Subject: Swing-away heat transfer press for our print shops

Hello,

We supply small garment printers. We need a hand-worked, swing-away heat transfer press for T-shirts, bags and fused fabrics, about 400 a year. The shops have no compressed air.

Our largest transfer sheet is 380 x 500 mm and must be pressed in one go, with at least 3 kN over that area. Work runs at 180 to 200 °C for 3 to 30 s. We want settings up to 210 °C, and 180 °C within 15 minutes of a cold start. Goods range from thin film to 10 mm thick, so the operator must be able to change the pressure without tools.

One person works it all day. The pull on the lever should stay under 150 N. The press must stay shut with hands off, and must not drop if the lever is let go half way. Timing should start by itself on closing. When open, we need 25 mm clear above the pressing surface at any pressure setting. When swung aside, to the right, no part of the head may hang over the table. We also want to exchange the table for other shapes without tools.

The benches are 800 mm deep, with free room to the right and behind. The feet must stand wholly on the bench. With the head over the table, the press may take 650 mm of bench length. A shelf hangs 700 mm above the bench top, and the lever must pass under it. Two people carry the press, so 55 kg is the limit. You may drill the bench for one M10 bolt.

Power is 230 V through a 13 A fused plug. Our cords end in IEC 60320 C19 connectors. The press must be earthed (class I) and meet IEC 60335-1, and the heating must cut out by itself if the control fails.

Regards,
Purchasing

**Design reasoning**

## Load on a one-sided frame

The brief asks for 3 kN. I size for 4 kN, which is 21 kPa over 380 x 500 mm, and for a rough pull of 200 N on the lever.

A head that swings clear needs one column behind the table. Half the table (250 mm) plus 100 mm for column and covers puts the column axis 350 mm from the table's centre. Pressing therefore bends the column with 4000 N x 0.35 m = 1400 Nm. The 59.8 mm journal with its 46 mm bore has a section modulus of 13,600 mm³, so it sees 103 MPa. The two side plates of the arm, 75 x 8 mm each, see 71 MPa where they reach that depth, 85 mm ahead of the axis. Both are S355.

The column turns in a greased socket 190 mm long. A brass washer carries the head's weight, and a circlip holds the column down while the press is shut.

## Main choices

| Question | Taken | Weighed | Why it loses |
|---|---|---|---|
| Closing | Toggle, 21 mm crank and 55 mm link | Plain lever | 150 N x 351 mm / 3 kN allows a 17.6 mm load arm. The pad then pushes back with 53 Nm for the whole pressing, and the lock must be released under that load |
| Pressure setting | Rocking fulcrum arms, moved by a stud behind | Threaded toggle link | It needs 16 mm of adjustment inside a 55 mm link, beside the hot yoke |
| Hanging the plate | One insulating button, with disc springs | Plate bolted flat to its carrier | Heat flows into the linkage, and the plate cannot tilt to suit the work |
| Swing | 135° | 120° | A corner of the heat plate's cover still hangs over the table, 28 mm inside its rear edge |

## Closing, staying shut, letting go

The lever turns 118° and lowers the plate 33 mm. It ends 4° past centre against a stop, where the squeezed pad holds it. If the pad's force rises evenly over 4.8 mm of squeeze to 4 kN, the worst point is about 19° before centre: 2.7 kN x 9.3 mm = 25 Nm, or 71 N at the grip, before friction and the lift spring.

A sprung 8 mm stop bar locks the lever up and down, and a knob withdraws it. A compression spring in the arm, 36 mm outside with 4 mm wire, pulls on a lobe of the pivot plates with 300 to 490 N. I estimate that it outweighs plate and lever by 1 to 3 Nm at every angle, so a released lever rises.

A 16 mm post in two dry bushes, over 63 mm, guides the plate.

## Setting pressure from above

The toggle hangs from two pivot arms that rock on an inner pin. The outer pin is 59 mm ahead of that pin and the adjusting stud 91 mm behind it, so the stud carries 4000 x 59/91 = 2.6 kN. The inner pin carries the sum, 6.6 kN. Its bending is 3.3 kN x 7.6 mm = 25 Nm on each side, or 255 MPa in a 10 mm pin, so the main pins are 42CrMo4.

About 14.5 turns of the handwheel move the shut plate from 4.8 mm into the pad to 11.6 mm above it. The stud leans as the arms rock, so it hangs on a spherical washer.

## Heat in the plate, not in the linkage

A 3 kW element would draw 13.04 A, more than the plug allows. 2.5 kW draws 10.9 A. The 18 mm aluminium plate weighs 9.2 kg before it is grooved, so 160 K takes 9.2 x 0.9 x 160 / 2.5 = 530 s, about 9 minutes plus losses.

The 20 mm mica button carries 4000/314 = 13 MPa against a rated 300 MPa. A 5 mm air gap separates the rest of the carrier, and 36 mm of mineral wool covers the plate.

The yoke may still reach about 115 °C, and its left end is beside the release knob. A cap of the pad's sponge, 10 mm thick, therefore covers each end. With 0.1 W/mK in the sponge and 10 W/m²K at its surface, the outside should stay near 25 + 90/2 = 70 °C. The 8 mm between cap and insulation cover is too low for a finger.

A Pt1000 probe feeds the control, which takes no setting above 210 °C. A separate thermal cut-out opens at 250 °C. Live and neutral each pass a two-pole switch and their own 15 A breaker. A microswitch on the right pivot arm starts the timer as the lever comes down.

## Table that lifts off

The table's block rests on the beam. A 20 mm peg below it enters a clamp inside the beam, and a dowel stops it from turning. A hand knob enters a neck in the peg. The dowel finds a hole either way round.

## Pieces and how 400 a year are made

| Pieces | Material | Process | What it asks of the shape |
|---|---|---|---|
| Feet, table | Aluminium A356 | Sand-cast, milled | 4° draft on the feet, 2° on the table; 6 mm of stock on the feet's seats |
| Beam, swing arm, floor plate | Steel S355 | Laser-cut, folded, powder-coated | 5 mm sheet, one inside radius of 5 mm |
| Side plates, pivot arms, pivot plates, lever, toggle cam, bridge | S355 | Laser-cut flat, pivot bores finished by drill or reamer | One thickness in each piece |
| Socket, column; guide boss | S355; S235 | Turned, welded | Bores of socket and boss finished after welding |
| Inner, outer, toggle and yoke pins, thrust bar, stud, stop bar | 42CrMo4 | Turned, zinc-plated | Chamfers, plain grooves |
| Heat plate | 6061-T6 | Milled, PTFE-coated, groove swaged over the element | Groove open to the top |
| Yoke, table block and mount | 6061-T6 | Sawn, machined | Simple blocks |
| Insulation cover | DC01, 1 mm | Laser-cut, folded | Relieved corners |
| Instrument cover | ABS V0, 2.5 mm | Vacuum-formed, trimmed | 11° draft, no bosses |
| Grips, swing handle | Acetal | Turned | Round, tapped M10 |
| Pad, yoke caps; wool | Silicone sponge; mineral wool felt | Knife-cut; each cap glued from two layers | Plain outlines |

Bought parts include the element, cut-out, probe, C20 inlet, switch, breakers, mains filter, microswitch, dry bushes, DIN 6319 washers, disc springs, circlip and knobs.

## Order of assembly

1. Weld and coat the base and the head arm. Fit feet, inlet, table mount and table.
2. Build the heat plate with its element, sensors, carrier, wool and cover.
3. Load the lift spring on its link. Build lever, toggle, pivot arms and lock around it.
4. Lower the linkage into the arm, press in the inner pin, drive the two guide pins, and screw on the bridge with its stud.
5. Slide the guide post into its bushes and pin the cam to the yoke. Glue the caps on the yoke's ends.
6. Add swing arm, floor plate, wiring, instrument cover and handwheel. Lower the column into the socket and fit the circlip.

## Check against the brief

| Target | Verdict |
|---|---|
| 380 x 500 mm | Missed at the corners: plate and pad measure 380 x 500 mm, but their 12 mm radii leave up to 5 mm of a full sheet unpressed. Plate, pad and table need square corners |
| 3 kN; pull under 150 N | Sized for 4 kN and about 71 N before friction and the lift spring; both depend on the sponge, to be tested |
| 210 °C; 180 °C in 15 min | Range to 210 °C; about 9 min plus losses; to be tested |
| Goods to 10 mm, no tools | Met: the shut plate can stand 11.6 mm above the pad |
| Stays shut; does not drop | Staying shut is met, 4° past centre, with the stop bar to hold it at light pressure. Not dropping isn't shown yet: the lift balance is to be tested |
| Timing starts on closing | Not assured: the slowest switch has only about 0.1 mm in hand, and its screws let it shift 0.17 mm either way. The switch's place and the arc that trips it must be reworked |
| 25 mm clear | Met only with the lever against its upper stop: 28 mm at the tightest setting. Resting on the stop bar it leaves about 23 mm, so lock or travel must change if the lift spring doesn't keep it up |
| Table uncovered | Met: the cover's nearest corner ends 22 mm behind the table |
| Table exchanged without tools | Met: one hand knob frees the peg, and the table lifts off by 36 mm |
| 800 mm bench | Met: feet span 725 mm |
| 650 mm length | Met: 571 mm, swing handle to rear foot |
| 700 mm shelf | Met: the grip sweeps to 637 mm at the slackest setting |
| 55 kg | Met: planned at 45 kg; the pieces add up to 49.9 kg |
| 13 A, C19 cord | Met: 10.9 A, C20 inlet |
| Cut-out if control fails | Missed: the cut-out opens at 250 °C, but it resets itself |
| Class I, IEC 60335-1 | Earthed; to be tested |

Trade-offs I accept, except the cut-out, the bare yoke and the pillars, which must change before release:
- The cut-out resets itself, which the safety test may question. It opens only 10 K below the 260 °C limit of PTFE. A type that opens lower and is reset by hand from outside the insulation cover must replace it, and the model doesn't have it. Its place has to be worked out: the button of a disc type would lie inside the cover and under the arm, and the tube of a capillary type would bend at every stroke. Its setting must fit, with its tolerance and the plate's overshoot, into the 50 K between 210 °C and the limit of PTFE.
- The middle of the yoke, 42 mm between its caps, stays bare and hot. A finger must reach 27 mm in under the pivot arms to touch it. A 1 mm strip of the yoke's top also stays bare along the front and rear of each cap's upper layer, and a finger that presses the sponge down there can touch it. A guard that clears the cam, the pivot arms and the stop block must cover both places; the model has none yet.
- The press must be bolted down, because a hand leaning on the swung head can tip it.
- The link pivots are plain and need oil, and the swing stop has no buffer.
- The insulation cover has no hatch, so sensor repairs mean taking the heat plate off the arm. The right yoke cap must be peeled off first, because it half covers the yoke pin and its set screw.
- The PTFE pillars under that cover may creep in the heat and slacken its nuts. A material that creeps less must replace them.

design.py (build123d, millimetres) builds the pieces and their assembly, and ends with product, the parts list, where each made piece names the folder of its shop programs. Its other words: bodies: what moves as one, the first standing still; joins: how the copies of a body hold; joints: a tree, each at 0 in the pose drawn; stops: copies that meet at the end of a range; loops: pins that close a linkage; followers: pushed along until they touch; springs: their two ends; cables: drawn only; order: each copy with the way it comes from, and how far; show: about six seconds of the product at work; along: threaded on before the wire is fixed; yearly: how many are made in a year; spec: the ratings, loads, sizes and flows of such a product. Part 1 of 3:

FILE: design.py
"""Swing-away heat transfer press, 38 x 50 cm.

The column stands on the z axis. On the head, u is the distance forward of the column.
"""
from itertools import pairwise, product as product_of
from math import acos, asin, atan2, cos, degrees, hypot, radians, sin, sqrt, tan

from build123d import *


UP = (Align.CENTER, Align.CENTER, Align.MIN)
DOWN = (Align.CENTER, Align.CENTER, Align.MAX)
SIDES = (-1, 1)
CLEAR = {3: 3.4, 4: 4.5, 6: 6.6, 8: 9, 10: 10.5}  # clearance holes, by thread
CLOSE_M8, CORE_M10, STANDOFF_D = 8.5, 8.5, 4.2


def polar(length, angle, start=(0, 0)):
    """A point (forward, up) at an angle that leans forward from upright."""
    return (start[0] + length * sin(radians(angle)), start[1] + length * cos(radians(angle)))


# ---- Base
FLOOR_GAP = 4
REACH = 350  # column to the middle of the table
BEAM_FRONT, BEAM_REAR, BEAM_W, BEAM_H, BEAM_T, BEAM_R, BEAM_LEAN = -410, 86, 112, 60, 5, 5, 6
BEAM_TOP = FLOOR_GAP + BEAM_H
END_T = 10
TIE_Z, TIE_FRONT, TIE_REAR = 13, -110, 52  # plate that holds the socket's lower end
LID_T, LID_SCREWS = 1.5, [(-40, 42), (40, 42)]  # terminal cover
INLET_Y, INLET_V, INLET_CUT, INLET_PITCH = 59, 28.5, (32.5, 24.5), 42  # IEC 60320 C20 inlet
BASE_GLAND, BASE_EARTHS, GLAND_D = (-29, 72), [(8, 74), (-8, 74)], 16  # M16 x 1.5 glands, and an earth point for each wire
SOCKET_D, SOCKET_TOP, SOCKET_BOTTOM, SPIGOT_D, SPIGOT_HOLE, SOCKET_BORE = 88, 200, 9.7, 70, 70.4, 60
NOTCH_DEEP, NIPPLE_Z, NIPPLE_ANGLE, NIPPLE_D = 13, 130, 45, 9.728  # swing stop and 1/8 BSP nipple
SWING, SWING_FULL = 18, 135  # the whole swing uncovers the table
FOOT_H, FOOT_DRAFT, FOOT_TIP_LEAN, FOOT_STOCK = 56, 4, 12, 6
FOOT_SCREW_X, FOOT_SCREW_Z, FOOT_SEAT, FOOT_BORE = 41, 29, 14, 17
FRONT_PLAN = [(56, -15, 4), (214, -126, 0), (203, -141, 0), (27, -17, 6)]  # x, y, corner radius
REAR_PLAN = [(56, -1, 0), (257, -49, 0), (253, -68, 0), (48, -19, 30)]
FRONT_TIP_H, REAR_TIP_H = 25, 20
WEB_W, WEB_FRONT, WEB_T, BOLT_Y, BOLT_D, BOLT_SINK = 136, -43, 12, -29, 10.5, 20
PAD_D, FRONT_PAD, REAR_PAD = 14, (196, -125), (243, -55.5)

# ---- Table
TABLE_W, TABLE_L, TABLE_R, TABLE_RIM, TABLE_TOP, PAD_T = 380, 500, 12, 15, 110, 10
TABLE_DEEP, TABLE_SKIN, TABLE_DRAFT, RIB_T, RIBS_X, RIBS_Y = 21, 9, 2, 8, (44, 116), (59, 152)
BLOCK_W, BLOCK_L, BLOCK_T, BLOCK_PITCH, BLOCK_SEAT, BLOCK_BORE = 80, 110, 25, (56, 86), 13, 15
PEG_D, PEG_L, PEG_STUB, DOWEL_Y, DOWEL_OUT, DOWEL_FIT = 20, 36, 16, 35, 4.5, 7.97  # the 8 m6 dowel's hole is reamed small
PEG_FLATS = (17, -8, 0)  # for the spanner that draws the peg tight: across, from and to
MOUNT_W, MOUNT_H, MOUNT_Y, MOUNT_SCREWS, CLAMP_Z = 50, 30, (-20, 85), [(-15, 70), (15, 70)], 38
MOUNT_Z = BEAM_TOP - BEAM_T - MOUNT_H

# ---- Head arm
COLUMN_D, COLUMN_ID, JOURNAL_D, COLUMN_BOTTOM, WASHER_D, WASHER_T = 76, 46, 59.8, 3, 80, 2
CLIP_GROOVE, CLIP_SLOT, CLIP_T, CLIP_PLAY = 57, 2.15, 2, 0.3  # DIN 471 60 x 2
STOP_PIN_Z, STOP_PIN_END, STOP_PIN_L = 193, 41.5, 70  # ISO 8752 spring pin through both walls of the column
ARM_X, ARM_T, ARM_REAR, ARM_NOSE, ARM_BOTTOM, ARM_TOP = 20, 8, 24, 315, 222, 297
ARM_ROOT = (208, 55, 85)  # depth at the column, and where it rises
ARM_OUT, SHOULDER_Z = ARM_X + ARM_T, SOCKET_TOP + WASHER_T
STUD_U, BRIDGE, BRIDGE_T, BRIDGE_HOLE = 200, (62, 36), 8, 14  # the bridge lies on the side plates
POST_U, POST_D, POST_TOP, POST_PLAY, POST_SPIGOT = 258, 16, 307, 0.08, 12
BOSS_D, BOSS_Z = 42, 205
BOSS_L, BOSS_STEP, BOSS_NECK, BUSH_D, BUSH_L = 63, 23.5, 26, 18, 20  # a dry bush at each end of the boss
HOOD_T, HOOD_REAR, HOOD_SCREW_U = 1.5, 273, 294
HOOD_DROP, HOOD_NOTCH = 16, (10, 10)  # clear of the pivot arms and the spring link
DECK_Z, DECK_T = 230, 5
FLANGE_U, FLANGE_H, FLANGE_SCREWS = (150, 272), 36, [(165, 252), (228, 252), (258, 252)]
P_CLIP_U, P_CLIP_D, P_CLIP_REACH, P_CLIP_T = (42, 240), 8, 12, 1.2  # screws of the clips that hold the wires on the arm
LOOM_SCREW, LOOM_CREST = (230, 286), (47, 158, 302)  # the loom's clip hangs low on the side plate, so that its bow has room under the cover
HANDLE_AT, HORN_R, HORN_ROOT = (-292, 366), 22, (-158, 292)
HANDLE_PROFILE = [(10, 0), (10, 3), (9.5, 3.5), (10.5, 5), (14.3, 73), (14.3, 75), (13.3, 76.5), (10.8, 99), (9, 102)]
HANDLE_THREAD = 30

# ---- Toggle
PIN_D, PIN_PLAY, PIN_Z, INNER_U = 10, 0.05, 262, 291
PIN_HEAD, E_GROOVE, E_SLOT, E_CLIP_D, E_CLIP_T = (16, 2), 9, 1.15, 18.5, 1.1  # DIN 6799 clip of size 9
PIN_PRESS = 0.04  # the inner pin is pressed into the right side plate
LINK_T, LEVER_T, SPACER_T, LINK_PLAY = 6, 8, 3, 0.4
END_PLAY = 0.5  # at each shoulder of the pins between the pivot plates, which lever and spacers hold apart by their rolled thickness
PLATE_X = LEVER_T / 2 + SPACER_T
ROCKER_X = PLATE_X + LINK_T + LINK_PLAY
ROCKER_OUT = ROCKER_X + LINK_T
ROCKER_U, ROCKER_Z = (186, 391), (236, 276)
HEEL_U, HEEL_Z, HEEL_R = 196, 283.5, 2  # the arms' heels meet the bridge at the tightest setting
CRANK, CRANK_UP, THROW, LINK, TOGGLE_D = 21, 66, 118, 55, 12  # ends 4 degrees past centre
# The lock rocks with the pivot arms, by +7.6 to -8.4 degrees over the handwheel's range; the lever runs past both locks by more than that.
LOCK_UP, LOCK_DOWN = 9, 109
TOGGLE = polar(CRANK, CRANK_UP)
LINK_LEAN = degrees(asin(TOGGLE[0] / LINK))
YOKE_PIN_Z = PIN_Z + TOGGLE[1] - LINK * cos(radians(LINK_LEAN))
LEVER_W, LEVER_LEAN, LEVER_SCREW, LEVER_PITCH, LEVER_END = 28, -27, (-4, 121), 36, 12
LEVER_SCREWS = [LEVER_SCREW, polar(-LEVER_PITCH, LEVER_LEAN, LEVER_SCREW)]
GRIP_AT, GRIP_D, GRIP_L, GRIP_THREAD = (-147, 319), 30, 71, 24
LOCK_AT, LOCK_D, LOCK_PLAY, LOCK_IN, LOCK_PULL = (30, -17), 8, 0.1, 5, 6.5
STOP_BLOCK, STOP_SCREW_Z, STOP_BORE = (20, 30), 2, (13, 7.5)
COLLAR, STEM_D, STEM_L, STEM_THREAD = (13, 3), 8, 30, 10
COLLAR_BORE, SPRING_BORE, SPRING_SEAT = 13.5, 11.5, 25
STEM_FLATS = (7, SPRING_SEAT, STOP_BLOCK[1])  # they come out of the block when the knob is pulled, and a spanner holds them while it is tightened
BAR_D, TRUNNION_D, BAR_DROP = 20, 14, 9
STUD_D, STUD_PITCH, STUD_ENDS, STUD_THREAD_TOP, STUD_COLLAR = 12, 1.75, (228, 338), 277, (22, 5)
BALL_D, BALL_R, BALL_RISE, BALL_PAIR = 24, 17, 18.3, 7.2  # DIN 6319 washer and seat, on which the stud leans as the arms rock
BRIDGE_TOP = ARM_TOP + BRIDGE_T
COLLAR_Z, BALL_Z = BRIDGE_TOP + BALL_PAIR, BRIDGE_TOP + BALL_RISE
RING_D, RING_H, STUD_FLOAT = 22, 10, 0.6
RING_Z = ARM_TOP - STUD_FLOAT - RING_H
WHEEL_Z, WHEEL_SET = 318, 7.5
SET_SEAT = (5.2, 3)  # the M5 set screws stand in seats

# ---- Counterbalance: a spring in the arm pulls a lobe of the pivot plates back, and lifts lever and plate from any angle
LOBE, LOBE_R, LINK_PIN_D, LINK_PIN_END = polar(18, -53), 7.5, 8, 6
GUIDE_AT, GUIDE_PIN_D, GUIDE_PIN_L, GUIDE_PITCH = (178, 282.5), 6, 55, 9.4  # the link slides between two pins across the arm
STRUT_T, TONGUE_W, STRUT_W, TAIL_W, STRUT_FLARE = 3, 8, 25, 20.5, (58, 72)
STRUT_SLOTS = [(POST_D + 2, 67, 119), (STUD_D + 1, 125, 176)]  # round post and stud: width, and both ends from the link pin
LIFT_SPRING, TAIL_PIN_L, TAIL_END = (36, 4, 112), 30, 8  # outside, wire, fitted length
SEAT_D, SEAT_T, SEAT_BORE, SEAT_SPIGOT = 37, 3, 22, (27.5, 8)  # a seat centres each end of the spring
STRUT_SPAN = (REACH + LOBE[0] - GUIDE_AT[0], GUIDE_AT[1] - PIN_Z - LOBE[1])
STRUT_LEAN, GUIDE_Y = degrees(atan2(*STRUT_SPAN[::-1])), hypot(*STRUT_SPAN)
SEAT_Y = GUIDE_Y + GUIDE_PIN_D / 2 + SEAT_T
TAIL_PIN_Y = SEAT_Y + LIFT_SPRING[2] + SEAT_T + GUIDE_PIN_D / 2
GUIDE_PINS = [polar(s * GUIDE_PITCH / 2, STRUT_LEAN, GUIDE_AT) for s in SIDES]

# ---- Heat plate
PLATEN_T, JACK_T, YOKE, YOKE_PIN, YOKE_SLOT = 18, 10, (76, 28, 40), 30, (9, 29)
# Disc springs draw the heat plate up against one insulating button: it tilts by 2 degrees to lie flat on the work, and little heat gets across.
JACK_GAP, BUTTON_D, BUTTON_T = 5, 20, 8
JACK, JACK_PITCH, JACK_TAIL, SHOULDER_D, SHOULDER_L = (112, 80), (92, 60), 18, 8, 20  # ISO 7379 shoulder screws
DISC_D, DISC_BORE, DISC_T, DISCS = 16, 8.2, 0.4, 7  # DIN 2093 C; a stack is 6.3 high when free and 5 as fitted, 110 N
JACK_Z = YOKE_PIN_Z - YOKE_PIN - JACK_T
PLATEN_TOP = JACK_Z - JACK_GAP
PLATEN_Z = PLATEN_TOP - PLATEN_T
YOKE_SCREW_X, YOKE_NECK = 22, (8, 5.4)  # the yoke's set screw stands in a neck of the pin
CAP_X = 21  # the caps on the yoke's ends begin here, outside the pivot arms
SHROUD, SHROUD_T, SHROUD_Z = (400, 520, 44), 1, PLATEN_Z + 55
SHROUD_LIP, SHROUD_SEAM = 8, 0.2  # a lip turns in under the wool
YOKE_WINDOW, BOSS_WINDOW = (82, 40), BOSS_D + 5
PILLAR_D, PILLAR_SINK, PILLAR_CORNER, TIE_ROD_Y = 14, 2, (172, 232), 38
PILLAR_L = SHROUD_Z - SHROUD_T - PLATEN_TOP + PILLAR_SINK
TIE_RODS = [(0, s * TIE_ROD_Y) for s in SIDES]
CORNER_PILLARS = [(a * PILLAR_CORNER[0], b * PILLAR_CORNER[1]) for a in SIDES for b in SIDES]
POST_Y = REACH - POST_U
ELEMENT_D, ELEMENT_X, ELEMENT_Y, ELEMENT_END, ELEMENT_BEND, ELEMENT_RISE = 8, (30, 90, 150), (-220, 220), 200, 12, 24
ELEMENT_DEEP, SWAGE_GAP, SWAGE_END, DENT, DENT_X = 5, 4, 185, (2.5, 2), 6.5  # the groove's lips are swaged over the element
CUTOUT_Y, CUTOUT_PITCH, PROBE_AT, PLATEN_EARTHS = 155, 24, (-12, 228), [(0, 228), (12, 228)]
WOOL_T, WOOL_LAYERS = 12, 3
CONDUIT_AT, CONDUIT_D, CONDUIT_BORE, CONDUIT_L, CONDUIT_THREAD = (62, 222), 20, 14.5, 30, 13  # M20 x 1.5 conduit thread
COUPLING_D, COUPLING_HOLE, COUPLING_TAP, CONDUIT_MOUTH = 25, 32, 11, 0.8  # the post rises through the floor plate, with a gland on top
SHROUD_EARTH = (22, 215)

# ---- Instrument cover and controls
COVER_X, COVER_FRONT, COVER_CREASE, COVER_NOSE, COVER_H, COVER_LEAN, COVER_T, COVER_R = 145, 286, 140, 57, 90, 11, 2.5, 5  # radius for forming
SCALLOP_R, SCALLOP_X, SCALLOP_U, SCALLOP_LIP, COVER_SCREW_X, SKIRT = 9, 141.5, 159, 4, 138, 6
ARM_SLOT, WHEEL_HOLE = (60, 76), 34
LEAN_COS, LEAN_SIN = cos(radians(COVER_LEAN)), sin(radians(COVER_LEAN))
FRONT = Plane((0, -COVER_FRONT, 0), x_dir=(1, 0, 0), z_dir=(0, -LEAN_COS, LEAN_SIN))
LEFT = Plane((-COVER_X, 0, 0), x_dir=(0, -1, 0), z_dir=(-LEAN_COS, 0, LEAN_SIN))
RIGHT = Plane((COVER_X, 0, 0), x_dir=(0, 1, 0), z_dir=(LEAN_COS, 0, LEAN_SIN))
VENT_W, VENT_L, VENT_PITCH, VENT_COUNT, VENT_U, VENT_V = 2.5, 22, 7, 10, 245, (26, 66)  # slots beside the heat sink
SWITCH_AT, SWITCH_CUT, SWITCH_RELIEF, BREAKERS_AT, BREAKER_NECK = (197, 68), (22.2, 30.4), 3, [(180, 22), (212, 22)], 11
PANEL_X, PANEL_V, PANEL_T, PANEL_BORDER, FILM_T = (-140, -34), (1.5, 87), 1.5, 5.5, 0.5
BOARD_AT, BOARD, BOARD_T, BOARD_PITCH, STANDOFF_L = (-79, 45), (72, 58), 1.6, (62, 49), 10
PANEL_STUD_PITCH, PANEL_WINDOW, PANEL_EARTH = (58, 74), (76, 62), (BOARD_AT[0], 19.5)
DISPLAY_AT, DISPLAY, DISPLAY_WINDOW = (0, 13), (37.6, 19, 8), (40, 21)
KEY_D, KEY_PITCH, KEY_V, KEY_TRAVEL = 12, 15, -13.5, 0.25
KEYS = [((i - 1.5) * KEY_PITCH, KEY_V) for i in range(4)]
LAMP_D, LAMPS = 3, [(-25, 20.5), (25, 20.5), (25, 12.5), (25, 4.5)]
POWER_AT, POWER_BOARD, POWER_PITCH, POWER_STANDOFF = (84, 208), (80, 110), (72, 102), 14
SINK_AT, SINK, SINK_BASE, FIN_T, FIN_PITCH, FINS = (13, 11.5), (44, 30, 63), 4, 2, 7, 7
MAINS_BLOCK, SENSOR_BLOCK, POWER_PLUG, DISPLAY_PLUG = (23, 49), (0, -49), (-28, -40), (-31, 0)  # pin 1 of each connector
FILTER_AT, FILTER_PITCH, HEAD_GLAND, HEAD_EARTHS = (-74, 116), 54, (62, 62), [(86, 124), (97, 124), (108, 124)]
ELBOW_HOLE, ELBOW_THREAD, ELBOW_DROP, ELBOW_R, ELBOW_REACH = 16.4, 12, 16, 12, 37  # the head's gland points the lead rearward, away from the heat plate
MICRO, MICRO_FOOT, MICRO_PITCH, MICRO_HOLE, MICRO_TABS = (19.8, 10.2, 6.4), 2.9, 9.5, 2.35, (-8, 0.8, 8)  # 20 x 10 microswitch
MICRO_PIVOT, MICRO_LEVER, MICRO_TILT, MICRO_SWING, MICRO_ROLLER, MICRO_RISE = (-8.6, 7.6, MICRO[2] / 2), 16, 12.5, 12.5, 4.8, 3.4  # its roller lever, which trips 14.5 +- 0.8 from the screws
MICRO_AT, MICRO_ANGLE = (-33.5, -2.3), -85  # inside the right pivot arm, from the outer pin
TRIP_R, TRIP_END, TRIP_RAMP = 21, 143, 28  # an arc of the pivot plate holds the switch shut from just before the lower lock


def grid(pitch, centre=(0, 0)):
    """The four corners of a hole pattern."""
    return [(centre[0] + a * pitch[0] / 2, centre[1] + b * pitch[1] / 2) for a in SIDES for b in SIDES]


def outline(points):
    """A face through corners (x, y) or (x, y, radius)."""
    with BuildSketch() as flat:
        corners = [p[:2] for p in points]
        turning = sum(a[0] * b[1] - a[1] * b[0] for a, b in zip(corners, corners[1:] + corners[:1]))
        Polygon(*(corners if turning > 0 else corners[::-1]), align=None)
        for x, y, radius in (p for p in points if p[2:] and p[2]):
            fillet(flat.vertices().sort_by_distance((x, y, 0))[0], radius)
    return flat.sketch


def mirrored(half):
    """The corners of a whole outline, from those of its right half."""
    return [*half, *[(-p[0], *p[1:]) for p in reversed(half)]]


def corners_of(width, length, radius=0):
    """A rectangle about the origin."""
    return mirrored([(width / 2, -length / 2, radius), (width / 2, length / 2, radius)])


def slab(width, length, radius=0):
    return outline(corners_of(width, length, radius))


def turned(profile):
    """A solid of revolution about z, from its profile (r, z)."""
    with BuildPart() as solid:
        with BuildSketch(Plane.XZ):
            add(outline(profile))
        revolve(axis=Axis.Z)
    return solid.part


def plate(face, thickness, holes=()):
    """A flat piece on z = 0, with through holes given as (diameter, places)."""
    with BuildPart() as flat:
        with BuildSketch():
            add(face)
            for diameter, places in holes:
                with Locations(*places):
                    Circle(diameter / 2, mode=Mode.SUBTRACT)
        extrude(amount=thickness, dir=(0, 0, 1))
    return flat.part


def ring(outside, inside, height):
    return turned([(inside / 2, 0), (outside / 2, 0), (outside / 2, height), (inside / 2, height)])


def flats(across, low, high):
    """What a mill takes off a pin along z, to leave two flats for a spanner."""
    with BuildPart() as waste:
        with Locations(*[(s * across, 0, low) for s in SIDES]):
            Box(across, across, high - low, align=UP)
    return waste.part


def hexagon(across_flats, height):
    with BuildPart() as prism:
        with BuildSketch():
            RegularPolygon(across_flats / 2, 6, major_radius=False)
        extrude(amount=height)
    return prism.part


def bore(diameter, depth, thread=0, thread_depth=0):
    """What a drill, and a tap after it, take out of a blind hole below z = 0."""
    top = [(thread / 2, 0), (thread / 2, -thread_depth), (diameter / 2, -thread_depth)] if thread else [(diameter / 2, 0)]
    return turned([(0, 0), *top, (diameter / 2, -depth), (0, -depth - 0.3 * diameter)])


# Blind threads: tap drill, drilled depth, thread, thread depth
TABLE_TAP, PEG_TAP, PLATEN_TAP, YOKE_TAP = (6.8, 16, 8, 14), (10.2, 21, 12, 18), (5, 14, 6, 12.5), (5, 20, 6, 17)
MOUNT_TAP, BRIDGE_TAP, M4_TAP, M3_TAP = (6.8, 21, 8, 18), (3.3, 13, 4, 11), (3.3, 10, 4, 8), (2.5, 10, 3, 8)


# ---------------------------------------------------------------- Base
def beam_section(inset=0):
    """The beam's section, or the room inside it."""
    half = BEAM_W / 2 - inset / cos(radians(BEAM_LEAN))
    height = BEAM_H - inset
    return outline(mirrored([(half, 0), (half - height * tan(radians(BEAM_LEAN)), height, BEAM_R + BEAM_T - inset)]))


BEAM_SIDE = Plane((BEAM_W / 2, 0, 0), x_dir=(0, 1, 0), z_dir=(cos(radians(BEAM_LEAN)), 0, sin(radians(BEAM_LEAN))))
BEAM_EDGE = 1  # the walls end this far above the feet's undersides
INLET_SCREWS = [(INLET_Y + s * INLET_PITCH / 2, INLET_V) for s in SIDES]
CLAMP_V, CLAMP_HOLE = (CLAMP_Z - FLOOR_GAP) / cos(radians(BEAM_LEAN)), 11
BEAM_HOLES = [(PEG_D + 0.3, [(0, -REACH)]), (CLEAR[8], [(x, y - REACH) for x, y in MOUNT_SCREWS]),
              (8.2, [(0, s * DOWEL_Y - REACH) for s in SIDES])]  # the table seats either way round

def make_beam():
    with BuildPart() as beam:
        with BuildSketch(Plane.XZ.offset(-BEAM_REAR)):
            add(beam_section())
            add(beam_section(BEAM_T), mode=Mode.SUBTRACT)
        extrude(amount=BEAM_REAR - BEAM_FRONT)
        with Locations(*[Pos(s * BEAM_W / 2, 0, BEAM_EDGE) * Rot(0, -s * BEAM_LEAN, 0) for s in SIDES]):  # the edges are square to the sheet
            Box(4 * BEAM_T, 2 * (BEAM_REAR - BEAM_FRONT), BEAM_T, align=DOWN, mode=Mode.SUBTRACT)
        with BuildSketch(Plane.XY.offset(BEAM_H)):
            for diameter, places in [*BEAM_HOLES, (SPIGOT_HOLE, [(0, 0)]), (GLAND_D, [BASE_GLAND]), (4, BASE_EARTHS)]:
                with Locations(*places):
                    Circle(diameter / 2)
        extrude(amount=-BEAM_T, mode=Mode.SUBTRACT)
        with BuildSketch(BEAM_SIDE):
            with Locations((INLET_Y, INLET_V)):
                RectangleRounded(*INLET_CUT, 2)
            with Locations(*INLET_SCREWS):
                Circle(1.5)
            with Locations((-REACH, CLAMP_V)):
                Circle(CLAMP_HOLE / 2)
        extrude(amount=-BEAM_T, mode=Mode.SUBTRACT)
    return beam.part


END_SCREWS = [(s * FOOT_SCREW_X, FOOT_SCREW_Z) for s in SIDES]


def make_end_plate():
    return plate(beam_section(), END_T, [(8, END_SCREWS)])


def beam_inside(z):
    """Half the beam's inner width at a height."""
    return BEAM_W / 2 - BEAM_T / cos(radians(BEAM_LEAN)) - (z - FLOOR_GAP) * tan(radians(BEAM_LEAN))

def make_tie_plate():
    half = beam_inside(TIE_Z + BEAM_T)
    return plate(outline(mirrored([(half, TIE_FRONT), (half, TIE_REAR)])), BEAM_T, [(SPIGOT_HOLE, [(0, 0)]), (4, LID_SCREWS)])


def make_terminal_cover():
    half, front = beam_inside(TIE_Z) - 1.5, LID_SCREWS[0][1] - 7
    corners = [(SPIGOT_D / 2 - 12, TIE_REAR - 6, 2), (SPIGOT_D / 2 - 4, front, 2), (half, front, 2), (half, BEAM_REAR - 4, 2)]
    return plate(outline(mirrored(corners)), LID_T, [(CLEAR[4], LID_SCREWS)])


SOCKET_PROFILE = [(SPIGOT_D / 2 - 1, SOCKET_BOTTOM), (SPIGOT_D / 2, SOCKET_BOTTOM + 1), (SPIGOT_D / 2, BEAM_TOP), (SOCKET_D / 2, BEAM_TOP),
                  (SOCKET_D / 2, SOCKET_TOP - 1), (SOCKET_D / 2 - 1, SOCKET_TOP)]
NIPPLE = Rot(0, 0, NIPPLE_ANGLE) * Pos(SOCKET_D / 2, 0, NIPPLE_Z) * Rot(0, 90, 0)


def make_socket():
    with BuildPart() as socket:
        add(turned([(SOCKET_BORE / 2, SOCKET_BOTTOM), *SOCKET_PROFILE, (SOCKET_BORE / 2, SOCKET_TOP)]))
        with BuildSketch(Plane.XY.offset(SOCKET_TOP)):  # the column's stop pin swings in this notch
            add(outline([(0, 0), *[polar(SOCKET_D, 90 - a) for a in (0, SWING_FULL / 2, SWING_FULL)]]))
            for angle in (0, SWING_FULL):
                Rectangle(SOCKET_D, PIN_D, rotation=angle, align=(Align.MIN, Align.CENTER))
        extrude(amount=-NOTCH_DEEP, mode=Mode.SUBTRACT)
        with Locations(NIPPLE):
            Cylinder(NIPPLE_D / 2, SOCKET_D / 2, align=DOWN, mode=Mode.SUBTRACT)
    return socket.part


def foot_casting(plan, tip_height):
    """A foot as cast: its seat is the plane y = 0, with stock behind it."""
    heel, near, far = plan[0], Vector(*plan[1][:2]), Vector(*plan[2][:2])
    inward = (near - far).normalized().rotate(Axis.Z, 90) - Vector(0, 0, tan(radians(FOOT_TIP_LEAN)))
    tip = Plane(near + inward, z_dir=inward)
    with BuildPart() as foot:
        with BuildSketch():
            add(outline(mirrored([(heel[0], FOOT_STOCK), *plan])))
        extrude(amount=FOOT_H, taper=FOOT_DRAFT)
        with BuildSketch(Plane.XZ):
            add(outline(mirrored([(near.X + 1, 0), (near.X + 1, tip_height), (heel[0], FOOT_H)])))
        extrude(amount=near.X, both=True, mode=Mode.INTERSECT)
        for s in SIDES:  # the tips slope
            split(bisect_by=Plane((s * tip.origin.X, tip.origin.Y, 0), z_dir=(s * inward.X, inward.Y, inward.Z)))
    return foot.part


def front_foot_casting():
    with BuildPart() as foot:
        add(foot_casting(FRONT_PLAN, FRONT_TIP_H))
        with BuildSketch():
            add(outline(mirrored([(FRONT_PLAN[3][0], -FOOT_SEAT / 2), (WEB_W / 2 + 8, WEB_FRONT)])))
        extrude(amount=WEB_T, taper=FOOT_DRAFT)
        fillet([e for e in foot.edges().filter_by_position(Axis.Z, WEB_T - 0.1, WEB_T + 0.1) if e.center().Y > WEB_FRONT + 2], 3)
    return foot.part


def rear_foot_casting():
    return foot_casting(REAR_PLAN, REAR_TIP_H)


def machined_foot(casting):
    with BuildPart() as foot:
        add(casting)
        split(bisect_by=Plane.XZ)
        with BuildSketch(Plane.XZ):
            with Locations(*END_SCREWS):
                Circle(CLEAR[8] / 2)
        extrude(amount=FOOT_SEAT, mode=Mode.SUBTRACT)
        with BuildSketch(Plane.XZ.offset(FOOT_SEAT)):
            with Locations(*END_SCREWS):
                Circle(FOOT_BORE / 2)
        extrude(amount=-WEB_FRONT, mode=Mode.SUBTRACT)
    return foot.part


def make_front_foot():
    with BuildPart() as foot:
        add(machined_foot(front_foot_casting()))
        with Locations((0, BOLT_Y, WEB_T)):  # for the bolt that holds the press to the bench
            CounterSinkHole(BOLT_D / 2, BOLT_SINK / 2, WEB_T, counter_sink_angle=90)
    return foot.part


def make_rear_foot():
    return machined_foot(rear_foot_casting())


# ---------------------------------------------------------------- Table
def table_casting(face_stock=0, seat_stock=0):
    """The face lies on z = 0. The ribs are level out to their second ring, on which the casting lies to be faced, and then slope to the rim."""
    seat = (2 * RIBS_X[1] + RIB_T + 4, 2 * RIBS_Y[1] + RIB_T + 4)
    grow = face_stock * tan(radians(TABLE_DRAFT))
    with BuildPart() as table:
        with BuildSketch(Plane.XY.offset(face_stock)):
            RectangleRounded(TABLE_W + 2 * grow, TABLE_L + 2 * grow, TABLE_R + grow)
        extrude(amount=-TABLE_RIM - face_stock, taper=TABLE_DRAFT)
        with BuildPart():
            for plane, size, flat, mode in ((Plane.XZ, TABLE_W, seat[0], Mode.ADD), (Plane.YZ, TABLE_L, seat[1], Mode.INTERSECT)):
                with BuildSketch(plane):
                    add(outline(mirrored([(flat / 2, -TABLE_DEEP), (size / 2 - 3 * RIB_T, -TABLE_RIM)])))
                extrude(amount=TABLE_L, both=True, mode=mode)
        if seat_stock:
            with BuildSketch(Plane.XY.offset(-TABLE_DEEP)):
                Rectangle(seat[0] - 2, seat[1] - 2)
            extrude(amount=-seat_stock, taper=30)
        xs, ys = ([2 + RIB_T / 2 - size / 2, -ribs[1], -ribs[0], *ribs, size / 2 - RIB_T / 2 - 2] for size, ribs in ((TABLE_W, RIBS_X), (TABLE_L, RIBS_Y)))
        with BuildPart(mode=Mode.SUBTRACT) as pockets:
            with BuildSketch(Plane.XY.offset(-TABLE_SKIN - TABLE_RIM)):
                for (x0, x1), (y0, y1) in product_of(pairwise(xs), pairwise(ys)):
                    if x0 + x1 or y0 + y1:
                        with Locations(((x0 + x1) / 2, (y0 + y1) / 2)):
                            RectangleRounded(x1 - x0 - RIB_T, y1 - y0 - RIB_T, RIB_T)
            extrude(amount=TABLE_RIM, taper=TABLE_DRAFT)
            fillet(pockets.edges().group_by(Axis.Z)[-1], 3)
    return table.part


def make_table():
    with BuildPart() as table:
        add(table_casting())
        with Locations(*[Pos(x, y, -TABLE_DEEP) * Rot(180, 0, 0) for x, y in grid(BLOCK_PITCH)]):
            add(bore(*TABLE_TAP), mode=Mode.SUBTRACT)
    return table.part


def make_pad():
    return plate(slab(TABLE_W, TABLE_L, TABLE_R), PAD_T)


def make_table_block():
    with BuildPart() as block:
        Box(BLOCK_W, BLOCK_L, BLOCK_T, align=UP)
        with Locations(Rot(180, 0, 0)):
            with Locations(*grid(BLOCK_PITCH)):
                CounterBoreHole(CLEAR[8] / 2, BLOCK_BORE / 2, BLOCK_T - BLOCK_SEAT, BLOCK_T)
            add(bore(*PEG_TAP), mode=Mode.SUBTRACT)
        with Locations((0, DOWEL_Y)):
            Cylinder(DOWEL_FIT / 2, BLOCK_T, align=UP, mode=Mode.SUBTRACT)
    return block.part


PEG_PROFILE = [(PEG_D / 2 - 2, -PEG_L), (PEG_D / 2 - 0.05, 2 - PEG_L), (PEG_D / 2 - 0.05, 0), (4.7, 0), (4.7, 3), (6, 3), (6, PEG_STUB - 2.3), (4.7, PEG_STUB - 1)]


NECK_D, NECK = 16, [CLAMP_Z - BEAM_TOP + s * 4.2 for s in SIDES]  # the knob's tip enters this neck and keeps the table on


def make_table_peg():
    with BuildPart() as peg:
        add(turned([(0, -PEG_L), *PEG_PROFILE, (0, PEG_STUB - 1)]))
        with Locations((0, 0, NECK[0])):
            add(ring(PEG_D, NECK_D, NECK[1] - NECK[0]), mode=Mode.SUBTRACT)
        add(flats(*PEG_FLATS), mode=Mode.SUBTRACT)
    return peg.part


def make_table_mount():
    with BuildPart() as mount:
        add(plate(outline(mirrored([(MOUNT_W / 2, y) for y in MOUNT_Y])), MOUNT_H, [(PEG_D, [(0, 0)])]))
        with Locations(*[(x, y, MOUNT_H) for x, y in MOUNT_SCREWS]):
            add(bore(*MOUNT_TAP), mode=Mode.SUBTRACT)
        with Locations(Pos(0, 0, CLAMP_Z - MOUNT_Z) * Rot(0, 90, 0)):
            Cylinder(4, MOUNT_W / 2, align=UP, mode=Mode.SUBTRACT)
    return mount.part


# ---------------------------------------------------------------- Head arm
CLIP_Z = SOCKET_BOTTOM - CLIP_PLAY - CLIP_SLOT
COLUMN_PROFILE = [(JOURNAL_D / 2 - 1, COLUMN_BOTTOM), (JOURNAL_D / 2, COLUMN_BOTTOM + 1), (JOURNAL_D / 2, SHOULDER_Z), (COLUMN_D / 2, SHOULDER_Z), (COLUMN_D / 2, ARM_TOP)]


def make_column():
    with BuildPart() as column:
        add(turned([(COLUMN_ID / 2, COLUMN_BOTTOM), *COLUMN_PROFILE, (COLUMN_ID / 2, ARM_TOP)]))
        with BuildSketch(Plane.XY.offset(CLIP_Z)):
            Circle(COLUMN_D / 2)
            Circle(CLIP_GROOVE / 2, mode=Mode.SUBTRACT)
        extrude(amount=CLIP_SLOT, mode=Mode.SUBTRACT)
        with Locations(*[(s * (ARM_X + COLUMN_D / 2), -ARM_REAR - COLUMN_D / 2, SHOULDER_Z) for s in SIDES]):  # seats for the side plates
            Box(COLUMN_D, COLUMN_D, ARM_TOP, align=UP, mode=Mode.SUBTRACT)
        with Locations(Pos(0, 0, STOP_PIN_Z) * Rot(0, 90, 0)):
            Cylinder(PIN_D / 2, COLUMN_D, mode=Mode.SUBTRACT)
    return column.part


def make_thrust_washer():
    return ring(WASHER_D, SOCKET_BORE + 1, WASHER_T)


EDGE_TAPS = [(HOOD_SCREW_U, M3_TAP), (STUD_U, BRIDGE_TAP), *[(u, M4_TAP) for u in P_CLIP_U]]


def make_side_plate():
    corners = [(ARM_REAR, ARM_ROOT[0]), (ARM_ROOT[1], ARM_ROOT[0], 20), (ARM_ROOT[2], ARM_BOTTOM, 20), (ARM_NOSE, ARM_BOTTOM, 2), (ARM_NOSE, ARM_TOP, 2), (ARM_REAR, ARM_TOP)]
    with BuildPart() as side:
        add(plate(outline(corners), ARM_T, [(PIN_D, [(INNER_U, PIN_Z)]), (6, FLANGE_SCREWS), (4, [LOOM_SCREW]), (GUIDE_PIN_D, GUIDE_PINS)]))
        for u, sizes in EDGE_TAPS:
            with Locations(Pos(u, ARM_TOP, ARM_T / 2) * Rot(-90, 0, 0)):
                add(bore(*sizes), mode=Mode.SUBTRACT)
    return side.part


BRIDGE_SCREWS = [(s * (ARM_X + ARM_T / 2), 0) for s in SIDES]


def make_bridge():
    return plate(slab(*BRIDGE, 3), BRIDGE_T, [(BRIDGE_HOLE, [(0, 0)]), (CLEAR[4], BRIDGE_SCREWS)])


BOSS_PROFILE = [(BOSS_D / 2 - 1, 0), (BOSS_D / 2, 1), (BOSS_D / 2, BOSS_STEP), (BOSS_NECK / 2, BOSS_STEP), (BOSS_NECK / 2, BOSS_L)]


def make_guide_boss():
    with BuildPart() as boss:
        add(turned([(BUSH_D / 2, 0), *BOSS_PROFILE, (BUSH_D / 2, BOSS_L)]))
        with Locations(*[(s * (ARM_X + ARM_T / 2), 0, ARM_BOTTOM - BOSS_Z) for s in SIDES]):  # seats that hold it square between the side plates
            Box(ARM_T, BOSS_D, BOSS_L, align=UP, mode=Mode.SUBTRACT)
    return boss.part


HOOD_SCREWS = [(s * (ARM_X + ARM_T / 2), -HOOD_SCREW_U) for s in SIDES]


def angle_section(leg_x, leg_y, thickness):
    """A sheet bent to an L, with its inside corner at the origin and a radius of one thickness."""
    return outline([(leg_x, 0), (0, 0, thickness), (0, leg_y), (-thickness, leg_y), (-thickness, -thickness, 2 * thickness), (leg_x, -thickness)])


def make_toggle_cover():
    with BuildPart() as hood:
        with BuildSketch(Plane((0, -ARM_NOSE, 0), x_dir=(0, 1, 0), z_dir=(-1, 0, 0))):
            add(angle_section(ARM_NOSE - HOOD_REAR, HOOD_DROP, HOOD_T))
        extrude(amount=ARM_OUT, both=True)
        with Locations((0, -ARM_NOSE, -HOOD_DROP)):
            Box(HOOD_NOTCH[0], 4 * HOOD_T, HOOD_NOTCH[1], align=UP, mode=Mode.SUBTRACT)
        with Locations(*HOOD_SCREWS):
            Hole(CLEAR[3] / 2)
    return hood.part


DECK_X = ARM_OUT + 2 * DECK_T  # where the flange's bend begins
COVER_SCREW = (COVER_SCREW_X, SCALLOP_U)
DECK_REAR = [(DECK_X, 45, 5), (COLUMN_D / 2 + 6, 0, 3), (COVER_NOSE + 9, 0, 3), (COVER_X + 3, COVER_CREASE - 2, 10)]


def swing_arm_face():
    """The swing arm's flat part, seen from above."""
    rear = [(-x, -u, r) for x, u, r in DECK_REAR]
    tip = Vector(HANDLE_AT[0], -HANDLE_AT[1])
    with BuildSketch() as face:
        with BuildLine():
            horn = [Vector(*rear[-1][:2]), Vector(HORN_ROOT[0], -HORN_ROOT[1])]
            touch = [tip + (p - tip).normalized().rotate(Axis.Z, s * degrees(acos(HORN_R / (p - tip).length))) * HORN_R for p, s in zip(horn, (1, -1))]
            Polyline(touch[1], horn[1], (-DECK_X, -HORN_ROOT[1]), *[p[:2] for p in rear], touch[0])
            TangentArc(touch[0], touch[1], tangent=touch[0] - horn[0])
        make_face()
        fillet(face.vertices().sort_by_distance(horn[1])[0], 10)
    return face.sketch


def floor_plate_face():
    return outline([(DECK_X, -HORN_ROOT[1] + 4), *[(x, -u, r) for x, u, r in DECK_REAR], (COVER_X + 3, -HORN_ROOT[1] + 4, 5)])


POWER_POSTS = [(x, -u) for x, u in grid(POWER_PITCH, POWER_AT)]
FILTER_SCREWS = [(FILTER_AT[0] + s * FILTER_PITCH / 2, -FILTER_AT[1]) for s in SIDES]
SWING_ARM_HOLES, SWING_ARM_TAPS = [(CLEAR[10], [(HANDLE_AT[0], -HANDLE_AT[1])])], [(-COVER_SCREW[0], -COVER_SCREW[1]), *FILTER_SCREWS]
FLOOR_HOLES = [(COUPLING_HOLE, [(CONDUIT_AT[0], CONDUIT_AT[1] - REACH)]), (ELBOW_HOLE, [(HEAD_GLAND[0], -HEAD_GLAND[1])])]
FLOOR_TAPS = [(x, -u) for x, u in (COVER_SCREW, *HEAD_EARTHS)]


def deck(face, holes, side):
    """A plate below z = 0, with a flange that is screwed to the side plate."""
    with BuildPart() as shelf:
        with Locations((0, 0, -DECK_T)):
            add(plate(face, DECK_T, holes))
        with BuildSketch(Plane((side * (ARM_OUT + DECK_T), -sum(FLANGE_U) / 2, 0), x_dir=(side, 0, 0), z_dir=(0, -side, 0))):
            add(angle_section(2 * DECK_T, FLANGE_H, DECK_T))
        extrude(amount=(FLANGE_U[1] - FLANGE_U[0]) / 2, both=True)
        with Locations(*[Pos(side * ARM_OUT, -u, z - DECK_Z) * Rot(0, 90, 0) for u, z in FLANGE_SCREWS]):
            Cylinder(CLEAR[6] / 2, 2 * DECK_T, mode=Mode.SUBTRACT)
    return shelf.part


def make_swing_arm():
    return deck(swing_arm_face(), [*SWING_ARM_HOLES, (4, SWING_ARM_TAPS)], -1)


def make_floor_plate():
    return deck(floor_plate_face(), [*FLOOR_HOLES, (STANDOFF_D, POWER_POSTS), (4, FLOOR_TAPS)], 1)


def handle(profile, thread):
    """A turned grip, tapped M10 from z = 0."""
    with BuildPart() as grip:
        add(turned([(0, 0), *profile, (0, profile[-1][1])]))
        add(bore(CORE_M10, thread + 5, 10, thread), rotation=(180, 0, 0), mode=Mode.SUBTRACT)
    return grip.part


def make_swing_handle():
    return handle(HANDLE_PROFILE, HANDLE_THREAD)


# ---------------------------------------------------------------- Toggle
# Plates are drawn as seen from the left: x forward, y up, from the outer pin.
STOP_SCREW = (LOCK_AT[0], STOP_SCREW_Z)
BAR_AT, INNER_AT = (STUD_U - REACH, -BAR_DROP), (INNER_U - REACH, 0)
MICRO_SCREWS = [polar(s * MICRO_PITCH / 2, 90 - MICRO_ANGLE, MICRO_AT) for s in SIDES]

def make_pivot_arm():
    (rear, front), (low, high) = ROCKER_U, ROCKER_Z
    corners = [(rear, low, 12), (front, low, 2), (front, high, 2), (HEEL_U + 10, high, 5), (HEEL_U, HEEL_Z, 5), (rear, HEEL_Z, HEEL_R)]
    holes = [(TRUNNION_D, [BAR_AT]), (PIN_D, [INNER_AT, (0, 0)]), (LOCK_D, [LOCK_AT]), (6, [STOP_SCREW]), (2, MICRO_SCREWS)]
    return plate(outline([(u - REACH, z - PIN_Z, r) for u, z, r in corners]), LINK_T, holes)


def across_lever(point, side):
    return polar(side * LEVER_W / 2, LEVER_LEAN + 90, point)


LEVER_TOP = polar(LEVER_END, LEVER_LEAN, LEVER_SCREWS[0])
LEVER_HEEL = polar(-LEVER_END, LEVER_LEAN, LEVER_SCREWS[1])


def stop_bar_on_plate(lever_angle):
    return polar(hypot(*LOCK_AT), degrees(atan2(*LOCK_AT)) - lever_angle)


def make_pivot_plate():
    clear = LOCK_D / 2 + LOCK_PLAY
    under = stop_bar_on_plate(LOCK_UP)[1] + clear  # this edge meets the stop bar if the lever is pulled while it is locked up
    behind = stop_bar_on_plate(LOCK_DOWN)[0] + clear  # and this one keeps it down
    rear, ramp = LOBE[0] - LOBE_R, [polar(length, TRIP_END + 90 + TRIP_RAMP, polar(TRIP_R, TRIP_END)) for length in (-10, 8)]
    corners = [(0, under), (42, under, 10), (53, 4, 20), (53, 32, 40), (*polar(-96, LEVER_LEAN, across_lever(LEVER_TOP, 1)), 60),
               (*across_lever(LEVER_TOP, 1), 3), (*across_lever(LEVER_TOP, -1), 3), (*across_lever(LEVER_HEEL, -1), 5), (2, 69, 2), (-3, 62, 3),
               (behind, 43, 15), (behind, LOBE[1] + LOBE_R, 10), (rear, LOBE[1] + LOBE_R, LOBE_R), (rear, 4, LOBE_R), (-13, -2)]
    with BuildSketch() as face:
        Circle(TRIP_R)
        add(outline([(-13, 0), (-13, -13, 12), (*ramp[1], 5), ramp[0], (2 * TRIP_R, 0)]), mode=Mode.INTERSECT)
        add(outline(corners))
    return plate(face.sketch, LINK_T, [(PIN_D, [(0, 0), TOGGLE]), (LINK_PIN_END, [LOBE]), (CLOSE_M8, LEVER_SCREWS)])

def make_spacer():
    corners = [(*across_lever(p, s), 3) for p, s in ((LEVER_HEEL, -1), (LEVER_HEEL, 1), (LEVER_TOP, 1), (LEVER_TOP, -1))]
    return plate(outline(corners), SPACER_T, [(CLOSE_M8, LEVER_SCREWS)])


def make_lever():
    with BuildSketch() as face:
        add(outline([(*across_lever(LEVER_HEEL, -1), 3), (*across_lever(LEVER_HEEL, 1), 3), across_lever(LEVER_TOP, 1), across_lever(LEVER_TOP, -1)]))
        SlotCenterPoint((Vector(LEVER_TOP) + GRIP_AT) / 2, GRIP_AT, LEVER_W)
    return plate(face.sketch, LEVER_T, [(CLOSE_M8, LEVER_SCREWS), (CLEAR[10], [GRIP_AT])])


GRIP_PROFILE = [(GRIP_D / 2, 0), (GRIP_D / 2, GRIP_L - 3), (GRIP_D / 2 - 2, GRIP_L)]


def make_grip():
    return handle(GRIP_PROFILE, GRIP_THREAD)


def outer_pin_on_cam(lever_angle):
    """Where the outer pin lies, seen from the toggle pin along the cam."""
    crank = CRANK_UP + lever_angle
    return polar(-CRANK, crank - degrees(asin(polar(CRANK, crank)[0] / LINK)))


def make_toggle_cam():
    back = outer_pin_on_cam(0)[0] + PIN_D / 2  # its back meets the outer pin when the lever is up
    nose = outer_pin_on_cam(THROW)[0] + PIN_D / 2  # and its nose when the lever is down
    corners = [(-15, -LINK - 16, 15), (19, -LINK - 16, 16), (19, -50, 20), (29, -25, 35), (24, 4, 20), (27, 15, 8), (22, 23, 4), (nose, 23, 1), (nose, 13, 2),
               (-13, 13, 13), (-13, -5, 8), (back, -11, 5), (back, -34, 30), (-15, -46, 20)]
    return plate(outline(corners), LEVER_T, [(TOGGLE_D, [(0, 0)]), (PIN_D, [(0, -LINK)])])


PIN_R = (PIN_D - PIN_PLAY) / 2


def pin_profile(half):
    return [(PIN_R - 0.5, -half), (PIN_R, 0.5 - half), (PIN_R, half - 0.5), (PIN_R - 0.5, half)]


def grooved_pin(profile, grooves=(), size=(E_GROOVE, E_SLOT)):
    """A pin along z, with grooves (diameter, width) given by their lower sides."""
    with BuildPart() as pin:
        add(turned([(0, profile[0][1]), *profile, (0, profile[-1][1])]))
        for z in grooves:
            with BuildSketch(Plane.XY.offset(z)):
                Circle(PIN_D)
                Circle(size[0] / 2, mode=Mode.SUBTRACT)
            extrude(amount=size[1], mode=Mode.SUBTRACT)
    return pin.part


PRESS_R = (PIN_D + PIN_PRESS) / 2
INNER_PROFILE = [(PRESS_R - 0.5, -ARM_OUT), (PRESS_R, 0.5 - ARM_OUT), (PRESS_R, -ARM_X - 1), (PIN_R, -ARM_X), *pin_profile(ARM_OUT)[2:]]
OUTER_GROOVE = ROCKER_OUT + 0.1
OUTER_PROFILE = [(PIN_HEAD[0] / 2 - 0.5, -ROCKER_OUT - PIN_HEAD[1]), (PIN_HEAD[0] / 2, 0.5 - ROCKER_OUT - PIN_HEAD[1]), (PIN_HEAD[0] / 2, -ROCKER_OUT),
                 (PIN_R, -ROCKER_OUT), *pin_profile(ROCKER_OUT + 4)[2:]]


def shouldered(end_d, end, body_d, body):
    """The profile of a pin with a thicker middle; lengths are from its centre."""
    r, big = (end_d - PIN_PLAY) / 2, (body_d - PIN_PLAY) / 2
    half = [(big, body), (r, body), (r, end - 0.5), (r - 0.5, end)]
    return [*[(x, -z) for x, z in reversed(half)], *half]


TOGGLE_PROFILE = shouldered(PIN_D, PLATE_X + LINK_T - END_PLAY, TOGGLE_D, PLATE_X - END_PLAY)
LINK_PIN_PROFILE = shouldered(LINK_PIN_END, PLATE_X + LINK_T - END_PLAY, LINK_PIN_D, PLATE_X - END_PLAY)
BAR_PROFILE = shouldered(TRUNNION_D, ROCKER_OUT - 0.1, BAR_D, ROCKER_X - 0.05)


def make_inner_pin():
    return grooved_pin(INNER_PROFILE)


def make_outer_pin():
    return grooved_pin(OUTER_PROFILE, [OUTER_GROOVE])


def make_toggle_pin():
    return grooved_pin(TOGGLE_PROFILE)


YOKE_NECK_Z = -YOKE_SCREW_X - YOKE_NECK[1] / 2


def make_yoke_pin():
    return grooved_pin(pin_profile(YOKE[0] / 2), [YOKE_NECK_Z], YOKE_NECK)


def make_thrust_bar():
    with BuildPart() as bar:
        add(grooved_pin(BAR_PROFILE))
        Cylinder(STUD_D / 2, 2 * BAR_D, rotation=(90, 0, 0), mode=Mode.SUBTRACT)
    return bar.part


STUD_PROFILE = [(STUD_D / 2 - 1.3, STUD_ENDS[0]), (STUD_D / 2, STUD_ENDS[0] + 1.3), (STUD_D / 2, COLLAR_Z), (STUD_COLLAR[0] / 2, COLLAR_Z),
                (STUD_COLLAR[0] / 2, COLLAR_Z + STUD_COLLAR[1]), (5.98, COLLAR_Z + STUD_COLLAR[1]), (5.98, STUD_ENDS[1] - 1), (5, STUD_ENDS[1])]
SET_SEATS = [Pos(0, STUD_D / 2, RING_Z + RING_H / 2) * Rot(-90, 0, 0), Pos(STUD_D / 2, 0, WHEEL_Z + WHEEL_SET) * Rot(0, 90, 0)]


def make_adjusting_stud():
    with BuildPart() as stud:
        add(grooved_pin(STUD_PROFILE))
        with Locations(*SET_SEATS):
            add(bore(*SET_SEAT), mode=Mode.SUBTRACT)
    return stud.part


def make_lock_ring():
    with BuildPart() as collar:
        add(ring(RING_D, STUD_D + 0.1, RING_H))
        with Locations(Pos(0, 0, RING_H / 2) * Rot(-90, 0, 0)):
            Cylinder(2.5, RING_D, align=UP, mode=Mode.SUBTRACT)
    return collar.part


def make_stop_block():
    corners = [(LOCK_AT[0] + s * STOP_BLOCK[0] / 2, z - PIN_Z) for s, z in zip((-1, -1, 1, 1), (*ROCKER_Z, *ROCKER_Z[::-1]))]
    with BuildPart() as block:
        add(plate(outline(corners), STOP_BLOCK[1], [(STEM_D + 0.2, [LOCK_AT])]))
        with Locations((*STOP_SCREW, STOP_BLOCK[1])):
            CounterBoreHole(CLEAR[6] / 2, STOP_BORE[0] / 2, STOP_BORE[1], STOP_BLOCK[1])
        with Locations(LOCK_AT):
            Cylinder(COLLAR_BORE / 2, COLLAR[1] + LOCK_PULL, align=UP, mode=Mode.SUBTRACT)
            Cylinder(SPRING_BORE / 2, SPRING_SEAT, align=UP, mode=Mode.SUBTRACT)
    return block.part


LOCK_TIP, LOCK_R, KNOB_SEAT = -LINK_T - LINK_PLAY - LOCK_IN, (LOCK_D - PIN_PLAY) / 2, COLLAR[1] + STEM_L
STOP_BAR_PROFILE = [(LOCK_R - 0.5, LOCK_TIP), (LOCK_R, LOCK_TIP + 0.5), (LOCK_R, 0), (COLLAR[0] / 2, 0), (COLLAR[0] / 2, COLLAR[1]), (STEM_D / 2, COLLAR[1]),
                    (STEM_D / 2, KNOB_SEAT), (2.3, KNOB_SEAT), (2.3, KNOB_SEAT + 2), (3, KNOB_SEAT + 2), (3, KNOB_SEAT + STEM_THREAD - 0.7), (2.3, KNOB_SEAT + STEM_THREAD)]


def make_stop_bar():
    with BuildPart() as bar:
        add(grooved_pin(STOP_BAR_PROFILE))
        add(flats(*STEM_FLATS), mode=Mode.SUBTRACT)
    return bar.part


def coil(outer, wire, length):
    return ring(outer, outer - 2 * wire, length)


LOCK_SPRING = (10.5, 0.9, SPRING_SEAT - COLLAR[1])  # outside, wire, fitted length


def make_lock_spring():
    return coil(*LOCK_SPRING)


def make_lift_spring():
    return coil(*LIFT_SPRING)


SEAT_TOP = SEAT_T + SEAT_SPIGOT[1]
SEAT_PROFILE = [(SEAT_D / 2, 0), (SEAT_D / 2, SEAT_T), (SEAT_SPIGOT[0] / 2, SEAT_T), (SEAT_SPIGOT[0] / 2, SEAT_TOP - 1), (SEAT_SPIGOT[0] / 2 - 1, SEAT_TOP)]


def make_spring_seat():
    return turned([(SEAT_BORE / 2, 0), *SEAT_PROFILE, (SEAT_BORE / 2, SEAT_TOP)])


def make_link_pin():
    return grooved_pin(LINK_PIN_PROFILE)


def make_spring_link():
    """It runs back along y from the link pin; its shoulders keep the spring on it while it is fitted."""
    start, shoulder = (LINK_PIN_D - PIN_PLAY) / 2, round(GUIDE_Y)
    with BuildSketch() as face:
        add(outline(mirrored([(TONGUE_W / 2, start), (TONGUE_W / 2, STRUT_FLARE[0], 10), (STRUT_W / 2, STRUT_FLARE[1], 10), (STRUT_W / 2, shoulder),
                              (TAIL_W / 2, shoulder), (TAIL_W / 2, TAIL_PIN_Y + TAIL_END, 4)])))
        for width, near, far in STRUT_SLOTS:
            with Locations((0, (near + far) / 2)):
                SlotOverall(far - near, width, rotation=90, mode=Mode.SUBTRACT)
    return plate(face.sketch, STRUT_T, [(GUIDE_PIN_D, [(0, TAIL_PIN_Y)])])


# ---------------------------------------------------------------- Heat plate
def element_path(end=ELEMENT_END):
    """The element's centre line: six passes, with both ends at the rear."""
    half = [(ELEMENT_X[0], end), (ELEMENT_X[0], ELEMENT_Y[0] + 45), (ELEMENT_X[1], ELEMENT_Y[0] + 45), (ELEMENT_X[1], ELEMENT_Y[1]),
            (ELEMENT_X[2], ELEMENT_Y[1]), (ELEMENT_X[2], ELEMENT_Y[0])]
    with BuildLine() as path:
        FilletPolyline(*mirrored(half), radius=25)
    return path.line.wires()[0]


ELEMENT_ENDS, END_POCKET = [(s * ELEMENT_X[0], ELEMENT_END) for s in SIDES], (10, 9.5)  # the groove runs out into these
CUTOUT_SCREWS, JACK_SCREWS = [(s * CUTOUT_PITCH / 2, CUTOUT_Y) for s in SIDES], grid(JACK_PITCH)
